We sell fireplace and barbecue accessories and want to add a hand bellows, a two-handled air pump for reviving embers.
It will be used a few minutes at a time by people of ordinary strength, then hung beside the hearth.

1. Air: at least 0.5 litre from one full stroke. With the handles closed in 0.4 s, the air should leave at 20 m/s or more.
2. Reach: the ends of the handles open no more than 150 mm apart.
3. Effort: holding 2 kPa in the bellows takes no more than 20 N on each handle.
4. Heat: at least 250 mm from the outlet to the user's hands, and nothing that can char within 70 mm of the outlet.
5. Stored size: within 500 x 175 x 50 mm, including whatever it hangs by.
6. Mass: no more than 600 g.
7. Strength: 100 N at the end of a handle, pressing the handles together or pulling them apart, does no damage.
8. Storage: it hangs from a 10 mm hook and stays shut there. Whatever keeps it shut must stay attached in use.
9. Surroundings: dry rooms and covered terraces, with soot, dust and radiant heat from the embers.
10. Volume: 30,000 a year.
11. Cost: no more than 5 euros ex works, packed.

The maker is a woodware and upholstery workshop. Its wood cutter reaches a workpiece only from above, so every further face costs another set-up. It has no equipment for casting or moulding.

The designer's answer:

## What the stroke has to deliver

The air, the reach and the effort pull against each other. A larger chamber gives more air but needs more force, and a wider opening soon passes 150 mm at the handles.

There are three load cases:
- 2 kPa inside the chamber while blowing
- 100 N at a handle's end, pressing or pulling
- about 5 N of weight on the hook

## One chamber or two

| Option | Result at the brief's limits | Verdict |
|---|---|---|
| Two boards hinged at the nozzle, one chamber | Handles act as levers; 40 mm thick with the loop | Chosen |
| Two boards that stay parallel, same area | 17,500 mm² x 0.002 N/mm² = 35 N, over the 20 N limit | Loses |
| Three boards, two chambers, steadier blast | One more board and gap: 40 + 14 = 54 mm, over the 50 mm limit | Loses |

A single chamber blows only on the closing stroke. I accept that.

## How wide and how far

The boards are pear-shaped, 155 mm across the belly, with 42 mm handles. The chamber covers about 17,500 mm², and its centre lies 75 mm behind the hinge. At 27° it sweeps 17,500 x 75 x 0.471 = 0.62 litre. At 22° it would sweep 0.50 litre, with no margin.

The handles end 273 mm behind the hinge, so their tips open by 2 x 273 x sin 13.5° + 7 = 134 mm.

## Board thickness

| Plywood | Consequence |
|---|---|
| 9 mm | The 11 mm tack heads overhang the edge, and the loop's tack, 8.4 mm deep in the wood, stops 0.6 mm from the far face |
| 12 mm | Heads fit the edge; 3.6 mm of wood remains beyond that tack |
| 18 mm | The two boards alone weigh about 0.56 kg, which leaves too little for the rest |

I choose 12 mm. With 100 N at the tip, the worst section is in the neck, 93 mm from the load and 47 mm wide: 100 x 93 / (47 x 12² / 6) = 8 MPa. Ordinary plywood bears several times that.

## A hinge that also seals

A metal hinge would need a separate seal over its gap. A strip of 0.8 mm faux leather, PVC on knitted cloth, does both jobs. It bridges a 2 mm gap between a fixed nose block and the upper paddle.

The strip lies on top, so the gap opens downward. The paddle's lower front corner is 11.4 mm below the axis and moves back 11.4 x sin 27° = 5 mm. A small pleat in the gusset at each side pays out that length. A faux-leather collar covers the joint. Its sides stand off 6 mm at the rear so that they can follow the stroke.

## Air in, air out

The outlet is 8.5 x 6.5 mm inside, or 55 mm². A 0.4 s stroke gives 0.62 / 0.4 = 1.55 litre/s, which is 28 m/s before leakage. The passage through the nose block is 22 x 4.5 = 99 mm², so the outlet remains the narrowest place.

The inlet is a 24 mm hole in the lower paddle. Its 452 mm² is eight times the outlet, which favours fresh air over hot gas drawn back through the nozzle. A 46 mm square flap covers it with 11 mm to spare all round. It is stapled along its front edge only, so it lifts by bending.

## The hot end

The nozzle is folded from 0.5 mm steel. Casting is not available, and turning it from solid brass would waste most of the bar, which the cost aim rules out. It is 94 mm long, with 15 mm on the wooden nose. Epoxy seals it there, and a nail through each side holds it.

## The folding wall

The gusset wraps the paddle edges and folds inward when shut. Near the handle roots the edges open about 70 mm; with two bands of 12 mm, the blank must be about 95 mm wide there. It tapers toward the nose.

The blank must be cut flat and wrapped round the opened paddles, so that it gathers on closing. Faux leather formed to the smooth shut shape would not open fully, because its inner fold runs well inside the paddles' outline and would have to stretch.

## Materials and making

| Piece | Material | Process and what it asks |
|---|---|---|
| Paddles | 12 mm plywood | Routed from two faces, edges rounded 1 mm, stained, the upper one screen-printed with a warning, then lacquered with the glue areas masked |
| Nose block | Plywood, 16 mm high, so from 18 mm stock | Routed; its air groove is open to the glue face, where the cutter reaches it |
| Nozzle | DC01 steel, 0.5 mm | Blanked, folded, butt-welded underneath, painted with stove paint; flat sides and straight bends |
| Gusset | Faux leather, 0.8 mm | Cut flat, wrapped by hand |
| Collar | Faux leather, 0.8 mm | Die-cut in one piece, hemmed, folded and lapped |
| Hinge strip, flap | Faux leather, 0.8 mm | Die-cut flat |
| Strap, loop | Faux leather, 0.8 mm | Die-cut strips with lapped ends |

One thickness of faux leather serves six pieces, and nothing is sewn. Both choices serve the cost aim.

Bought parts are 22 daisy-headed upholstery tacks, 28 staples with 8 mm legs, two 1.2 x 15 mm nails, and 15 mm of hook-and-loop tape, 20 mm wide, with acrylic adhesive on its backs.

## Assembly, mostly with the boards open

1. Glue the nose block to the lower paddle and lay the flap in place.
2. Push on the nozzle with epoxy while the block's glue is wet. Drive its nails, then staple the flap.
3. Set the upper paddle in a jig, then glue and staple the hinge strip.
4. Prop the paddles open. Wrap and glue the gusset, staple it across the handle roots and at its ends, and drive the edge tacks.
5. Wrap and tack the collar, still with the paddles open.
6. Shut the paddles, lay the loop under the lower handle, wrap the strap round both handles, and tack both. Slide the closed tape between the strap's ends, pull the strap snug and press the ends onto the adhesive.

## Check against the brief

- **Stroke volume:** to be tested. It is 0.62 litre with the flat-cut gusset; a gusset formed to the shut shape misses it.
- **Air speed:** to be tested. It is 28 m/s by calculation, without leakage and with the full stroke.
- **Reach:** met, 134 mm at full opening, of 150 mm allowed.
- **Effort:** to be tested. The air alone takes 17,500 x 75 x 0.002 / 200 = 13 N at the front of the straight grip. The force to fold the leather is to be tested.
- **Heat distances:** met. It is about 283 mm from the outlet to the start of the handles, and 79 mm to the nearest wood; the brief asks for 250 and 70 mm.
- **Stored size:** met, about 437 x 157 x 40 mm with loop and strap, within 500 x 175 x 50 mm.
- **Mass:** met, about 500 g against 600 g, of which the paddles are some 370 g.
- **100 N on a handle:** to be tested. The wood carries it at 8 MPa; the glued and stapled faux-leather joints are unproven.
- **Hanging and staying shut:** the loop is met, with room for a 15 mm bar. The strap stays tacked to the lower handle. A closed ring that slips over the handle ends must be about 160 mm round inside, and would let the handles part by about 8 mm. The strap therefore opens, and closes snugly with hook-and-loop tape beside the handles. Even if the folded leather pushed them apart with 20 N, each side of the strap would carry 10 N. On 3 cm² of tape that is 3.3 N/cm², less than such tape commonly bears in shear. Its adhesive must bear the same pull for months, on PVC at one end and knitted cloth at the other, so staying shut is to be tested. The tape's grip and its adhesive are also to be tested over repeated opening.
- **Soot, dust and radiant heat:** to be tested on the paint, the faux leather and the strap's tape, whose hooks can clog. For covered terraces, the steel parts and the glued joints are to be tested in damp air too.
- **Volume:** not shown. Routing, die-cutting and folding suit 30,000 a year, but wrapping the gusset is handwork and sets the pace. It must be timed on a trial run, and the number of benches worked out from that.
- **Cost:** not costed. Plywood, folded steel, one thickness of faux leather and no sewing serve it; the tape and the printed warning add to it. Parts, handwork and packing must be priced against the 5 euros before release.

Three weak spots remain. Some air returns through the nozzle on the opening stroke, perhaps a quarter or more, and can carry sparks into the plywood and PVC chamber. The tip must be held clear of embers and flames then, and the warning printed on the upper paddle says so: "Keep the tip away from embers and flames while opening." A warning stops no spark, so this hazard stays open: trials over embers must show whether sparks reach the chamber. If they do, the nozzle needs a steel gauze or a non-return valve, which the model lacks. The flap's behaviour depends on the leather's stiffness, and with the inlet facing up it sags open until the blast shuts it, so the stroke must be measured that way up as well. The lower paddle is only 2.9 mm thick at the front of the nose until the block is glued on.

The model does not show the printed warning.

design.py (build123d, millimetres) builds the pieces and their assembly, and ends with product, the parts list, where each made piece names the folder of its shop programs. Its other words: bodies: what moves as one, the first standing still; joins: how the copies of a body hold; joints: a tree, each at 0 in the pose drawn; after: joints that move first; holds_by: the pair that keeps a setting, or hand, or load; order: each copy with the way it comes from, and how far; show: about six seconds of the product at work; stands: false if it is held, hung or bolted down; flexes: a piece that bends as the hinge; slings: cloth or cord fast to two bodies; bends: pressed aside as the other moves; in_place: wound, tied or threaded where it sits; limbs: a latch, tab or flap that bends as part of its piece; yearly: how many are made in a year; spec: the ratings, loads, sizes and flows of such a product.

FILE: design.py
from math import cos, radians, sin, tan

from build123d import *

# x runs from the hinge toward the handles; heights count from the lower paddle's underside.

# Paddles and nose block
PLY, EASE = 12, 1  # plywood, and the radius of its edges
HANDLE_END, HANDLE_W = 273, 42
BELLY_X, BELLY_W, BELLY_R = 86, 155, 60
FLANK, SHOULDER = 34, 46  # angles of the outline before and behind the belly
NECK_R = 80
CLOSED_GAP, REST_ANGLE = 2.2, 1  # the gusset's gathers, six layers deep, keep the handles apart
OPENING, HINGE_GAP = 27, 2  # the gusset's sides are taut at this angle
NOSE_X, THROAT_R, KNEE_X, TAPER_END = -38, 8, -18, 10  # the wooden nose
RAKE, KEEL = 6.5, 7.5  # slopes of its top and underside, from the knee to the taper's end
REBATE = 3  # seat of the nose block
INLET_X, INLET_D = 72, 24
PASSAGE_W, PASSAGE_H, PASSAGE_END = 22, 4.5, 26  # its roof covers the first tack's point

# Nozzle
STEEL, BEND_R = 0.5, 0.6
TIP_X, TIP_W, TIP_H, NOZZLE_Z = -117, 9.5, 7.5, 14
SPREAD, RISE = 8, 3.5  # taper of each side, and of top and bottom
ROOT_X, GLUE = -23, 0.2  # its end under the collar, and the epoxy on the wood
SEAM, TACK_HOLE = 0.1, 7  # welded butt seam below, and a wide hole that lets the first tack pass
PIN_X, PIN_Z, PIN_HOLE = -29, 17.5, 1.3  # a nail through each side holds it on the nose block

HIDE = 0.8
GUSSET_R, GUSSET_UP, GUSSET_DOWN = 1.8, 14.2, 13.3  # its bands, from the middle plane; they have no hems
GUSSET_REAR = 152
PLEAT, ROOT_LAP = 0.6, (126, 140)  # room between the leaves, and where they part for the handle roots
FOLD = [(-20, 76), (7, 29, 3), (102, 78, 31)]  # corners (x, y, radius) of the inner fold
HOOD_END = 6  # its ends run on to the knee, and up to here they turn over the hinge strip and under the nose
PUCKER_H, PUCKER_W, PUCKER_R = 5, 6, 0.5  # a tapered pleat gives the 5 mm by which the hinge gap opens below
COLLAR_FRONT, COLLAR_REAR, HEM = -37, 20, 8  # only its top is hemmed
HEM_ANGLE = 180 + RAKE - REST_ANGLE  # the hem lies on the upper paddle
COLLAR_R, COLLAR_LEAN = 4, 2
COLLAR_SLACK = (1.5, 6)  # at the nozzle and at the paddle: its sides stand off, and pay out as the paddle rises
COLLAR_LAP = 38  # angle of its ends, which lap under the nose
FLAP_W, FLAP_R = 46, 5  # a square over the inlet, stapled along its front edge and free toward the handle
FLAP_ROOT, FLAP_LIFT = -15, 15  # where it starts to rise, and by what angle
STRAP_X, STRAP_W, LOOP_W, STRAP_SWING = 235, 15, 13, 90
TAPE_W, TAPE_T, TAPE_Y, TAPE_Z = 20, 2.2, 23.15, 13  # closed hook-and-loop tape between the strap's ends, beside the handles
LOOP_TACK_X, NAIL_HOLE, LAP, LAYER = 221, 3, 6.5, HIDE + 0.04  # lapped ends

# Daisy tacks, staples and nails
TACK_D, TACK_H, TACK_SKIN, BUD_D, PETALS, FLUTE = 11, 2.2, 0.6, 3.4, 12, 0.5
SHANK_D, SHANK_L, SHANK_POINT = 1.4, 10, 3
TACK_ROWS, TACK_PITCH = (-30, -8.5, 14.5), 31  # one, two and three tacks on the collar
EDGE_TACKS = (47, 105, 144)
CROWN, LEG, WIRE_T, WIRE_W = 9.2, 8, 0.55, 0.75  # type 71 staple
FLAP_STAPLES = [(INLET_X - 18, y, -0.1) for y in (-14, 0, 14)]  # one row, driven tight
NOSE_STAPLES = [*[(-5, y) for y in (-18, -6, 6, 18)], *[(-13, y) for y in (-11, 0, 11)]]
PADDLE_STAPLES = [(7, y) for y in (-24, -8, 8, 24)]
ROOT_STAPLES = [(146, y) for y in (-27, -9, 9, 27)]  # across each handle root
END_STAPLES, BAND_STAPLE = [(-10, 6), (-10, 18)], (11, 7)  # (x, z) ahead of the pucker and behind it
PIN_D, PIN_L, PIN_HEAD, PIN_HEAD_T, PIN_POINT = 1.2, 15, 2.8, 0.3, 2  # wire nail

# Middle lines of strap and loop: corners (along, height, radius), and their layers under the handle
LAYERS = [-HIDE / 2 - n * LAYER for n in range(3)]
STRAP_PATH = [(21.6, 24, 0), (21.6, -0.5, 1.6), (7, LAYERS[2], 5), (-7, LAYERS[2], 5), (-21.6, -0.5, 1.6),
              (-21.6, 31, 1.6), (21, 31, 1.6), (24.7, 24, 3), (24.7, -4, 0)]  # snug, with a tab below the tape to pull it open
LOOP_PATH = [(LOOP_TACK_X - LAP, LAYERS[0], 0), (279, LAYERS[0], 20), (329, 28, 8), (313, -8.5, 13),
             (STRAP_X + STRAP_W, LAYERS[1], 20), (LOOP_TACK_X - LAP, LAYERS[1], 0)]
LIFT = 8.2  # the loop hangs below the lower paddle

TOP, FLIP = 2 * PLY + CLOSED_GAP, Rot(X=180)
TILT = Pos(0, 0, TOP) * Rot(Y=-REST_ANGLE) * Pos(0, 0, -PLY)  # the upper paddle's inner face
MIDWAY = Pos(0, 0, TOP / 2) * Rot(Y=-REST_ANGLE / 2)  # the gusset's middle plane


def slope(angle):
    return tan(radians(angle))


def nozzle_y(x):
    return TIP_W / 2 + (x - TIP_X) * slope(SPREAD)


def nozzle_z(x, side=1, inset=0):
    return NOZZLE_Z + side * (TIP_H / 2 - inset + (x - TIP_X) * slope(RISE))


def flank_y(x):
    return BELLY_W / 2 - BELLY_R + BELLY_R / cos(radians(FLANK)) + (x - BELLY_X) * slope(FLANK)


def deck_z(x):
    return nozzle_z(KNEE_X, 1, STEEL + GLUE) + (x - KNEE_X) * slope(RAKE)


def keel_z(x):
    return (TAPER_END - x) * slope(KEEL)


# Side view of the wood at the nose, and its faces with z outward
TOPSIDE = [(NOSE_X, nozzle_z(NOSE_X, 1, STEEL + GLUE)), *[(x, deck_z(x)) for x in (KNEE_X, HINGE_GAP)]]
UNDERSIDE = [*[(x, nozzle_z(x, -1, STEEL + GLUE)) for x in (NOSE_X, ROOT_X)], *[(x, keel_z(x)) for x in (KNEE_X, TAPER_END)]]
BEVEL = [(x, deck_z(x) - TOP + PLY - x * slope(REST_ANGLE)) for x in (0, 2 * TAPER_END)]  # the rake runs out on the upper paddle
DECK, UNDER = Pos(0, 0, deck_z(0)) * Rot(Y=-RAKE), Pos(0, 0, keel_z(0)) * Rot(Y=KEEL) * FLIP
STRIP = [(x, flank_y(x)) for x in (KNEE_X, TAPER_END + 1)]  # corners of the hinge strip
PIVOT = Vector(0, 0, deck_z(0) + HIDE / 2)
NOZZLE_ROWS = [(x, nozzle_y(x) - STEEL, nozzle_z(x, -1, STEEL), nozzle_z(x, 1, STEEL)) for x in (TIP_X, ROOT_X)]
PINS = [Pos(PIN_X, side * nozzle_y(PIN_X), PIN_Z) * Rot(Z=side * SPREAD) * Rot(X=-side * 90) for side in (1, -1)]
TACK_WAY = Pos(TACK_ROWS[0], 0, nozzle_z(TACK_ROWS[0])) * Rot(Y=-RISE)


def rounded(corners, close=False):
    """A line through corners (x, y) or (x, y, radius)."""
    radii = [(*c, 0)[2] for c in (corners if close else corners[1:-1])]
    with BuildLine() as line:
        FilletPolyline(*[c[:2] for c in corners], radius=radii, close=close)
    return line.wire()


def upward(wire):
    face = Face(wire)
    return face if face.normal_at().Z > 0 else -face


def both_sides(corners):
    """A face that is symmetric about x, from the corners of one side."""
    return upward(rounded([(x, -y, *r) for x, y, *r in corners] + corners[::-1], close=True))


def grown(face, by):
    return upward(face.outer_wire().offset_2d(by, kind=Kind.INTERSECTION)) if by else face


def across(corners):
    """A side view (x, z), drawn right across the width."""
    with BuildPart() as prism:
        with BuildSketch(Plane.XZ):
            add(upward(rounded(corners, close=True)))
        extrude(amount=BELLY_W, both=True)
    return prism.part


def outline(front=NOSE_X):
    """The pear shape of the paddles, from front to the round end of the handle."""
    throat = (nozzle_y(0) - STEEL - GLUE - flank_y(0)) / (slope(FLANK) - slope(SPREAD))
    apex = BELLY_X + BELLY_R * sin(radians(SHOULDER - FLANK) / 2) / cos(radians(SHOULDER + FLANK) / 2)
    neck, grip = apex + (flank_y(apex) - HANDLE_W / 2) / slope(SHOULDER), HANDLE_W / 2
    nose = [(front, nozzle_y(front) - STEEL - GLUE), (throat, flank_y(throat), THROAT_R)] if front < throat else [(front, flank_y(front))]
    with BuildLine() as line:
        add(rounded([*nose, (apex, flank_y(apex), BELLY_R), (neck, grip, NECK_R), (HANDLE_END - grip, grip)]))
        mirror(about=Plane.XZ)
        Line(nose[0], (front, -nose[0][1]))
        CenterArc((HANDLE_END - grip, 0), grip, -90, 180)
    return upward(line.wire())


def paddle(front):
    with BuildPart() as board:
        extrude(outline(front), PLY)
        fillet(board.edges().filter_by(Plane.XY), EASE)
    return board.part


def make_upper_paddle():
    with BuildPart() as board:
        add(paddle(HINGE_GAP / 2))
        add(across([*BEVEL, (0, TOP)]), mode=Mode.SUBTRACT)
    return board.part


def make_lower_paddle():
    with BuildPart() as board:
        add(paddle(NOSE_X))
        add(across([*UNDERSIDE, (NOSE_X, 0)]), mode=Mode.SUBTRACT)
        with BuildSketch(Plane.XY.offset(PLY)):
            with Locations((-HINGE_GAP / 2, 0)):
                Rectangle(BELLY_W, BELLY_W, align=(Align.MAX, Align.CENTER))  # rebate for the nose block
            SlotOverall(2 * PASSAGE_END, PASSAGE_W)  # leads the air under the hinge
        extrude(amount=-REBATE, mode=Mode.SUBTRACT)
        with Locations((INLET_X, 0)):
            Hole(INLET_D / 2)
    return board.part


def make_nose_block():
    seat = PLY - REBATE
    with BuildPart() as block:
        extrude(outline(), TOP)
        add(across([*TOPSIDE, (HINGE_GAP, seat), (NOSE_X, seat)]), mode=Mode.INTERSECT)
        split(bisect_by=Plane.YZ.offset(-HINGE_GAP / 2), keep=Keep.BOTTOM)
        with BuildSketch(Plane.YZ):
            with Locations((0, seat)):
                Rectangle(PASSAGE_W, PASSAGE_H, align=(Align.CENTER, Align.MIN))
        extrude(amount=NOSE_X, mode=Mode.SUBTRACT)
    return block.part


def mandrel(skin=0):
    """The inside of the nozzle, with a skin on it."""
    with BuildPart() as body:
        for x, y, low, high in NOZZLE_ROWS:
            with BuildSketch(Plane.YZ.offset(x)):
                with Locations((0, NOZZLE_Z)):
                    RectangleRounded(2 * (y + skin), high - low + 2 * skin, BEND_R + skin)
        loft()
    return body.part


def make_nozzle():
    with BuildPart() as nozzle:
        add(mandrel(STEEL))
        add(mandrel(), mode=Mode.SUBTRACT)
        with BuildSketch(Plane.XY.offset(NOZZLE_Z)):
            Rectangle(-2 * TIP_X, SEAM)
        extrude(amount=-NOZZLE_Z, mode=Mode.SUBTRACT)
        with Locations(TACK_WAY):
            Hole(TACK_HOLE / 2, 2 * STEEL)
        with Locations(*PINS):
            Hole(PIN_HOLE / 2, 2 * STEEL)
    return nozzle.part


def ribbon(line, width):
    line = Plane.XZ * line
    with BuildPart() as strip:
        with BuildSketch(Plane(line @ 0, x_dir=(0, 1, 0), z_dir=line % 0)):
            Rectangle(width, HIDE)
        sweep(path=line)
    return strip.part


def collar_planes(drop):
    """Half of the collar's inside, facing outward: top, side and underside; then its front edge, rear edge and end."""
    front, rear = Vector(COLLAR_FRONT, nozzle_y(COLLAR_FRONT) + COLLAR_SLACK[0]), Vector(COLLAR_REAR, flank_y(COLLAR_REAR) + COLLAR_SLACK[1])
    front, rear = (p + (0, 0, deck_z(p.X) + 2 * HIDE) for p in (front, rear))
    top = Plane(Pos(rear.X, 0, rear.Z) * Rot(Y=-RAKE))
    side = Plane(front, z_dir=(rear - front).cross(Vector(0, slope(COLLAR_LEAN), -1)))
    edge = Plane(rear, z_dir=Vector(0, 1, 0).cross(rear - (HOOD_END, 0, 0)))  # below, it ends near the hinge
    return (top, side, Plane(UNDER).offset(HIDE + drop)), (Plane(front, z_dir=(-1, 0, 0)), edge, Plane(top.location * Rot(X=90 - COLLAR_LAP)))


def collar_half(drop):
    walls, cuts = collar_planes(drop)
    with BuildPart() as core:
        Box(BELLY_W, BELLY_W, BELLY_W)
        for plane in (*walls, *cuts):
            split(bisect_by=plane, keep=Keep.BOTTOM)
        fillet(core.faces().filter_by(walls[1]).edges().sort_by(SortBy.LENGTH)[-2:], COLLAR_R)
    faces = [face for kind in (*walls, GeomType.CYLINDER) for face in core.faces().filter_by(kind)]
    return Solid.thicken(Shell(faces), HIDE)


def make_collar():
    """One flat piece, wrapped round the nose and lapped under it."""
    with BuildLine() as hem:
        roll = JernArc((0, HIDE / 2), (1, 0), 1.5 * HIDE, -HEM_ANGLE)
        Line(roll @ 1, roll @ 1 + (roll % 1) * HEM)
    with BuildPart() as collar:
        add(collar_planes(0)[0][0] * ribbon(hem.wire(), 2 * flank_y(COLLAR_REAR)))
        extrude(outline(), 2 * TOP, mode=Mode.INTERSECT)
        add(collar_half(0))
        add(collar_half(LAYER).mirror(Plane.XZ))
    return collar.part


def gusset_form(skin=0):
    """What the gusset wraps, with a skin on it: the nose, the paddles' edges, and between them the groove of its fold."""
    front, rear, leaf, step = KNEE_X - 1, GUSSET_REAR + PLY, PLEAT / 2 + HIDE - skin, HOOD_END - skin
    root = [(x, CLOSED_GAP / 2 + x * slope(REST_ANGLE / 2) - skin, r) for x, r in ((ROOT_LAP[1], 30), (rear, 0))]
    side = [(NOSE_X, leaf, 0), (ROOT_LAP[0], leaf, 30), *root]
    with BuildPart() as groove:
        add(across([(x, -z, r) for x, z, r in side] + side[::-1]))
        extrude(grown(both_sides(FOLD), skin), PLY, both=True, mode=Mode.SUBTRACT)
        fillet([e for e in groove.edges(Select.NEW).filter_by(Plane.XY) if e.center().X > front], 0.98 * leaf)
    with BuildPart() as pucker:
        for z, out in ((PLY - 3, -HIDE), (PLY + CLOSED_GAP, PUCKER_H), (deck_z(0) + HIDE, -HIDE)):
            with BuildSketch(Plane(origin=(0, flank_y(0), z)).rotated((0, 0, FLANK))):
                with Locations((0, out - PUCKER_R)):
                    Triangle(a=PUCKER_W, B=60, C=60, align=(Align.CENTER, Align.MAX))
                offset(amount=PUCKER_R + skin)
        loft(ruled=True)
        mirror(about=Plane.XZ)
    with BuildPart() as form:
        extrude(grown(outline(front), skin), TOP, both=True)
        split(bisect_by=Plane.YZ.offset(rear), keep=Keep.BOTTOM)
        add(groove.part, mode=Mode.SUBTRACT)
        fillet([e for e in form.edges(Select.NEW) if e.center().X < rear - 1], GUSSET_R + skin)
        with Locations(MIDWAY.inverse()):
            for face, up, far in ((deck_z, HIDE + skin, 2 * TOP), (keel_z, -skin, -TOP)):
                hood = [(NOSE_X, face(NOSE_X) + up), (step, face(step) + up, 1.25 * HIDE - skin)]
                add(across([*hood, (step, far), (NOSE_X, far)]), mode=Mode.SUBTRACT)
            add(pucker.part)
    return form.part


def make_gusset():
    # Cut flat to fit the opened paddles. Shut, its fold gathers and its ends meet round the nose; both are drawn smooth
    with BuildPart() as gusset:
        add(gusset_form(HIDE))
        add(gusset_form(), mode=Mode.SUBTRACT)
        with Locations((KNEE_X, 0, -GUSSET_DOWN)):
            Box(GUSSET_REAR - KNEE_X, 2 * BELLY_W, GUSSET_DOWN + GUSSET_UP, align=(Align.MIN, Align.CENTER, Align.MIN), mode=Mode.INTERSECT)
    return gusset.part


def make_hinge_strip():
    with BuildPart() as strip:
        extrude(both_sides(STRIP), HIDE)
    return strip.part


def make_flap():
    with BuildPart() as flap:
        with BuildSketch():
            RectangleRounded(FLAP_W, FLAP_W, FLAP_R)
        extrude(amount=HIDE)
    return flap.part


def make_strap():
    return ribbon(rounded(STRAP_PATH), STRAP_W)


def make_tape():
    """Hook-and-loop tape, both halves closed."""
    with BuildPart() as tape:
        Box(STRAP_W, TAPE_T, TAPE_W)
    return tape.part


def make_loop():
    with BuildPart() as loop:
        add(ribbon(rounded(LOOP_PATH), LOOP_W))
        with Locations((LOOP_TACK_X, 0), (STRAP_X, 0)):
            Hole(NAIL_HOLE / 2)
    return loop.part


def make_tack():
    """Upholstery nail with a hollow head of petals round a bud."""
    rim, brow = (TACK_D / 2 - FLUTE, TACK_D / 2, TACK_D / 2 - FLUTE), (BUD_D / 2, TACK_H - FLUTE)
    with BuildSketch() as daisy:
        with BuildLine():
            for k in range(PETALS):
                ThreePointArc(*[Vector(r, 0).rotate(Axis.Z, (k + j / 2) * 360 / PETALS) for j, r in enumerate(rim)])
        make_face()
    with BuildPart() as tack:
        loft([Pos(0, 0, z * TACK_H) * daisy.face().scale(size) for z, size in ((0, 1), (0.6, 0.7), (1, 0.25))])
        Cone(TACK_D / 2 - 2 * FLUTE, SHANK_D / 2, TACK_H - TACK_SKIN, align=(Align.CENTER, Align.CENTER, Align.MIN), mode=Mode.SUBTRACT)
        with BuildSketch(Plane.XZ):
            with BuildLine():
                Polyline((0, TACK_H + TACK_SKIN), (0, -SHANK_L), (SHANK_D / 2, SHANK_POINT - SHANK_L), (SHANK_D / 2, brow[1]), brow)
                RadiusArc(brow, (0, TACK_H + TACK_SKIN), -0.55 * BUD_D)
            make_face()
        revolve()
    return tack.part


def make_staple():
    middle, tip = (CROWN - WIRE_T) / 2, WIRE_T - LEG
    top = (Align.CENTER, Align.MAX)
    with BuildPart() as staple:
        with BuildSketch(Plane.XZ):
            with Locations((0, WIRE_T)):
                RectangleRounded(CROWN, 2 * LEG, 1.2 * WIRE_T, align=top)
            RectangleRounded(CROWN - 2 * WIRE_T, 3 * LEG, 0.4 * WIRE_T, align=top, mode=Mode.SUBTRACT)
            with Locations((0, tip + WIRE_T)):
                Rectangle(2 * CROWN, 3 * LEG, align=top, mode=Mode.SUBTRACT)  # ends the legs
            for x in (-middle, middle):
                with BuildLine():
                    Polyline((x - WIRE_T / 2, tip + WIRE_T), (x, tip), (x + WIRE_T / 2, tip + WIRE_T), close=True)
                make_face()  # chisel point
        extrude(amount=WIRE_W / 2, both=True)
    return staple.part


def make_nail():
    with BuildPart() as nail:
        with BuildSketch(Plane.XZ):
            with BuildLine():
                Polyline((0, PIN_HEAD_T), (PIN_HEAD / 2, PIN_HEAD_T), (PIN_HEAD / 2, 0), (PIN_D / 2, 0),
                         (PIN_D / 2, PIN_HEAD_T + PIN_POINT - PIN_L), (0, PIN_HEAD_T - PIN_L), close=True)
            make_face()
        revolve()
    return nail.part


def on_edge(x, z):
    """Places on the gusset, at both sides of a paddle."""
    rim, places = outline().outer_wire(), []
    for point in [p for edge in rim.edges() for p in edge.find_intersection_points(Axis((x, 0), (0, 1)))]:
        out = rim.tangent_at(point).rotate(Axis.Z, 90)
        out *= 1 if out.Y * point.Y > 0 else -1
        places.append(Location(Plane(point + out * HIDE + (0, 0, z), x_dir=(0, 0, 1), z_dir=out)))
    return places


# Tacks and staples, by the step at which they are driven
PAIR, COVER = (-TACK_PITCH / 2, TACK_PITCH / 2), DECK * Pos(0, 0, 3 * HIDE)
LOWER_EDGE = [place for x in EDGE_TACKS for place in on_edge(x, PLY / 2)]
UPPER_EDGE = [TILT * place for place in LOWER_EDGE]
REAR_ROW = [COVER * Pos(TACK_ROWS[2], y) for y in (-TACK_PITCH, 0, TACK_PITCH)]
FRONT_ROWS = [COVER * Pos(TACK_ROWS[0], 0), *[COVER * Pos(TACK_ROWS[1], y) for y in PAIR]]
IN_LAP = [UNDER * Pos(TACK_ROWS[1], y, 2 * HIDE + LAYER) for y in PAIR]  # through the collar's ends
HANDLE = [Pos(x, 0, z - HIDE / 2) * FLIP for x, z in ((LOOP_TACK_X, LAYERS[1]), (STRAP_X, LAYERS[2]))]  # through loop and strap
TACKS = [*UPPER_EDGE, *REAR_ROW, *LOWER_EDGE, *FRONT_ROWS, *IN_LAP, *HANDLE]

ON_FLAP, LOWER_ROOT = ([Pos(0, 0, PLY + HIDE) * Pos(*at) for at in row] for row in (FLAP_STAPLES, ROOT_STAPLES))
ON_NOSE, ON_PADDLE = ([DECK * Pos(x, y, HIDE) for x, y in row] for row in (NOSE_STAPLES, PADDLE_STAPLES))
UPPER_ROOT = [TILT * Pos(x, y, -HIDE) * FLIP for x, y in ROOT_STAPLES]
ON_ENDS, ON_BAND = [place for x, z in END_STAPLES for place in on_edge(x, z)], [MIDWAY * place for place in on_edge(*BAND_STAPLE)]
STAPLES = [*ON_PADDLE, *UPPER_ROOT, *ON_BAND, *ON_FLAP, *ON_NOSE, *LOWER_ROOT, *ON_ENDS]

if __name__ == "__main__":
    lower, tack, staple, nail = Pos(0, 0, LIFT), make_tack(), Rot(Z=90) * make_staple(), make_nail()
    assembly = Compound(children=[
        lower * make_lower_paddle(),  # Lower paddle-1
        lower * TILT * make_upper_paddle(),  # Upper paddle-1
        lower * make_nose_block(),  # Nose block-1
        lower * make_nozzle(),  # Nozzle-1
        lower * MIDWAY * make_gusset(),  # Gusset-1
        lower * DECK * make_hinge_strip(),  # Hinge strip-1
        lower * make_collar(),  # Collar-1
        lower * Pos(INLET_X, 0, PLY) * make_flap(),  # Flap-1
        lower * Pos(STRAP_X, 0) * Rot(Z=90) * make_strap(),  # Strap-1
        lower * make_loop(),  # Loop-1
        lower * Pos(STRAP_X, TAPE_Y, TAPE_Z) * make_tape(),  # Tape-1
        *[lower * place * tack for place in TACKS],  # Tack
        *[lower * place * staple for place in STAPLES],  # Staple
        *[lower * place * nail for place in PINS],  # Nail
    ])


def copies(kind, places):
    every = {"Tack": TACKS, "Staple": STAPLES, "Nail": PINS}[kind]
    return [f"{kind}-{every.index(place) + 1}" for place in places]


def drive(kind, places):
    return [{"put": [copy], "from": Plane(place).z_dir, "travel": 20} for copy, place in zip(copies(kind, places), places)]


def hide(folder):
    return {"folder": folder, "material": "leather", "finish": "#26272b leather"}


STROKE = [{"move": {"pump": OPENING, "valve": FLAP_LIFT}, "seconds": 0.9}, {"move": {"valve": 0}, "seconds": 0.1}, {"move": {"pump": 0}, "seconds": 0.6}]

product = {
    "name": "Fireplace bellows",
    "yearly": 30000,

    "pieces": {
        "Lower paddle": {"folder": "lower_paddle", "material": "plywood", "finish": "#e2622c plywood"},
        "Upper paddle": {"folder": "upper_paddle", "material": "plywood", "finish": "#e2622c plywood"},
        "Nose block": {"folder": "nose_block", "material": "plywood", "finish": "plywood"},
        "Nozzle": {"folder": "nozzle", "material": "steel DC01", "finish": "#6b5b46 paint"},  # heat-resistant stove paint
        "Gusset": hide("gusset"),
        "Collar": hide("collar"),
        "Hinge strip": hide("hinge_strip"),
        "Flap": hide("flap"),
        "Strap": {**hide("strap"), "inside": "grey fabric"},
        "Loop": hide("loop"),
        "Tack": {"bought": "upholstery nail 11 x 10, daisy head, brass plated", "material": "brass-plated steel", "finish": "brass", "grams": 0.55},
        "Staple": {"bought": "staple 71/8, crown 9.2 x leg 8, upholstery", "material": "zinc steel", "finish": "zinc steel", "grams": 0.076},
        "Nail": {"bought": "nail 1.2 x 15, flat head 2.8, steel", "material": "mild steel wire", "finish": "bright steel", "grams": 0.139},
        "Tape": {"bought": "hook-and-loop tape 20 wide, cut 15, acrylic adhesive backs", "material": "nylon fabric", "finish": "grey fabric", "grams": 0.3},
    },
    "bodies": {"lower": ["Lower paddle-1"], "strap": ["Strap-1", "Tape-1"],
               "upper": ["Upper paddle-1", *copies("Tack", UPPER_EDGE + REAR_ROW), *copies("Staple", ON_PADDLE + UPPER_ROOT + ON_BAND)]},

    "joins": [
        ["Nose block-1", "Lower paddle-1", "glue"],  # PVA, on bare wood
        *[["Nozzle-1", wood, "glue"] for wood in ("Nose block-1", "Lower paddle-1")],  # epoxy seals it, the nails hold it
        # Contact adhesive on bare wood seals the cloth; staples and tacks hold it
        *[["Hinge strip-1", wood, "glue"] for wood in ("Nose block-1", "Upper paddle-1")],
        *[["Gusset-1", under, "glue"] for under in ("Nose block-1", "Lower paddle-1", "Upper paddle-1", "Hinge strip-1")],
        ["Collar-1", "Gusset-1", "glue"],  # on top and underneath; its sides stay free
        ["Tape-1", "Strap-1", "glue"],  # its adhesive backs hold one end each
    ],
    "joints": [
        {"name": "pump", "type": "hinge", "on": "lower", "moves": "upper", "at": PIVOT + (0, 0, LIFT), "axis": [0, -1, 0], "range": [0, OPENING],
         "flexes": "Hinge strip-1", "holds_by": "hand", "after": {"strap": STRAP_SWING}},
        # With its tape pulled open, the strap hangs from its tack; it is taken as swinging whole
        {"name": "strap", "type": "hinge", "on": "lower", "moves": "strap", "at": [STRAP_X - STRAP_W / 2, 0, LIFT + LAYERS[2]], "axis": [0, 1, 0],
         "range": [0, STRAP_SWING], "flexes": "Strap-1", "holds_by": "hand"},
    ],
    # The air lifts and shuts the flap; it curves up from its row of staples, and is taken as bending just behind them
    "limbs": [{"name": "valve", "of": "Flap-1", "box": [[FLAP_ROOT, -FLAP_W, -1], [FLAP_W, FLAP_W, 2]],
               "at": [INLET_X + FLAP_ROOT, 0, LIFT + PLY + HIDE], "axis": [0, -1, 0], "range": [0, FLAP_LIFT], "after": {"strap": STRAP_SWING, "pump": OPENING}}],
    "bends": [["Strap-1", other] for other in ("Upper paddle-1", "Lower paddle-1", "Loop-1")],
    "slings": [[cloth, "lower", "upper"] for cloth in ("Gusset-1", "Collar-1", "Hinge strip-1")],
    "order": [
        {"put": ["Lower paddle-1"]},
        {"put": ["Nose block-1", "Flap-1"], "from": [0, 0, 1], "travel": 30},
        {"put": ["Nozzle-1"], "from": [-1, 0, 0], "travel": 30},  # pushed on while the glue is wet, it lines the block up
        *drive("Nail", PINS), *drive("Staple", ON_FLAP),
        {"put": ["Upper paddle-1"], "from": [0, 0, 1], "travel": 30},  # in a jig, on shims for both gaps
        {"put": ["Hinge strip-1"], "from": [0, 0, 1], "travel": 20},
        *drive("Staple", ON_NOSE + ON_PADDLE),
        {"put": ["Gusset-1"], "in_place": "wound"},  # the paddles are propped open, and it is wrapped from between the handles to the nose
        {"put": copies("Staple", LOWER_ROOT), "from": [0, 0, 1], "travel": 20},  # while they are open, a long-nosed tacker reaches past the other handle
        {"put": copies("Staple", UPPER_ROOT), "from": [0, 0, -1], "travel": 20},
        *drive("Staple", ON_ENDS + ON_BAND), *drive("Tack", LOWER_EDGE + UPPER_EDGE),
        {"put": ["Collar-1"], "in_place": "wound"},  # wrapped round the nose with the paddles still open
        *drive("Tack", FRONT_ROWS + REAR_ROW + IN_LAP),
        {"put": ["Loop-1"], "from": [0, 0, -1], "travel": 40},
        {"put": ["Strap-1"], "in_place": "wound"},  # wrapped round the shut handles
        *drive("Tack", HANDLE),
        {"put": ["Tape-1"], "from": [1, 0, 0], "travel": 20},  # slid in closed, then the strap is pulled snug and pressed onto it
    ],
    "show": [{"move": {"strap": STRAP_SWING}, "seconds": 0.8}, *STROKE * 3, {"move": {"strap": 0}, "seconds": 0.8}],
    "stands": False,  # held by its handles, or hung by its loop
    "spec": {
        "size": [None, BELLY_W, None], "grams": 500,
        "loads": [{"joint": "pump", "newtons": 100}],  # a hand's full force; pumping takes 5 to 11 N
        "flows": [{"of": "air", "bar": 0.02, "in": [INLET_X, 0, LIFT + PLY - 3], "out": [TIP_X + 15, 0, LIFT + NOZZLE_Z],
                   "open": {"strap": STRAP_SWING, "pump": OPENING, "valve": FLAP_LIFT}, "shut": {"valve": 0}}],
    },
}
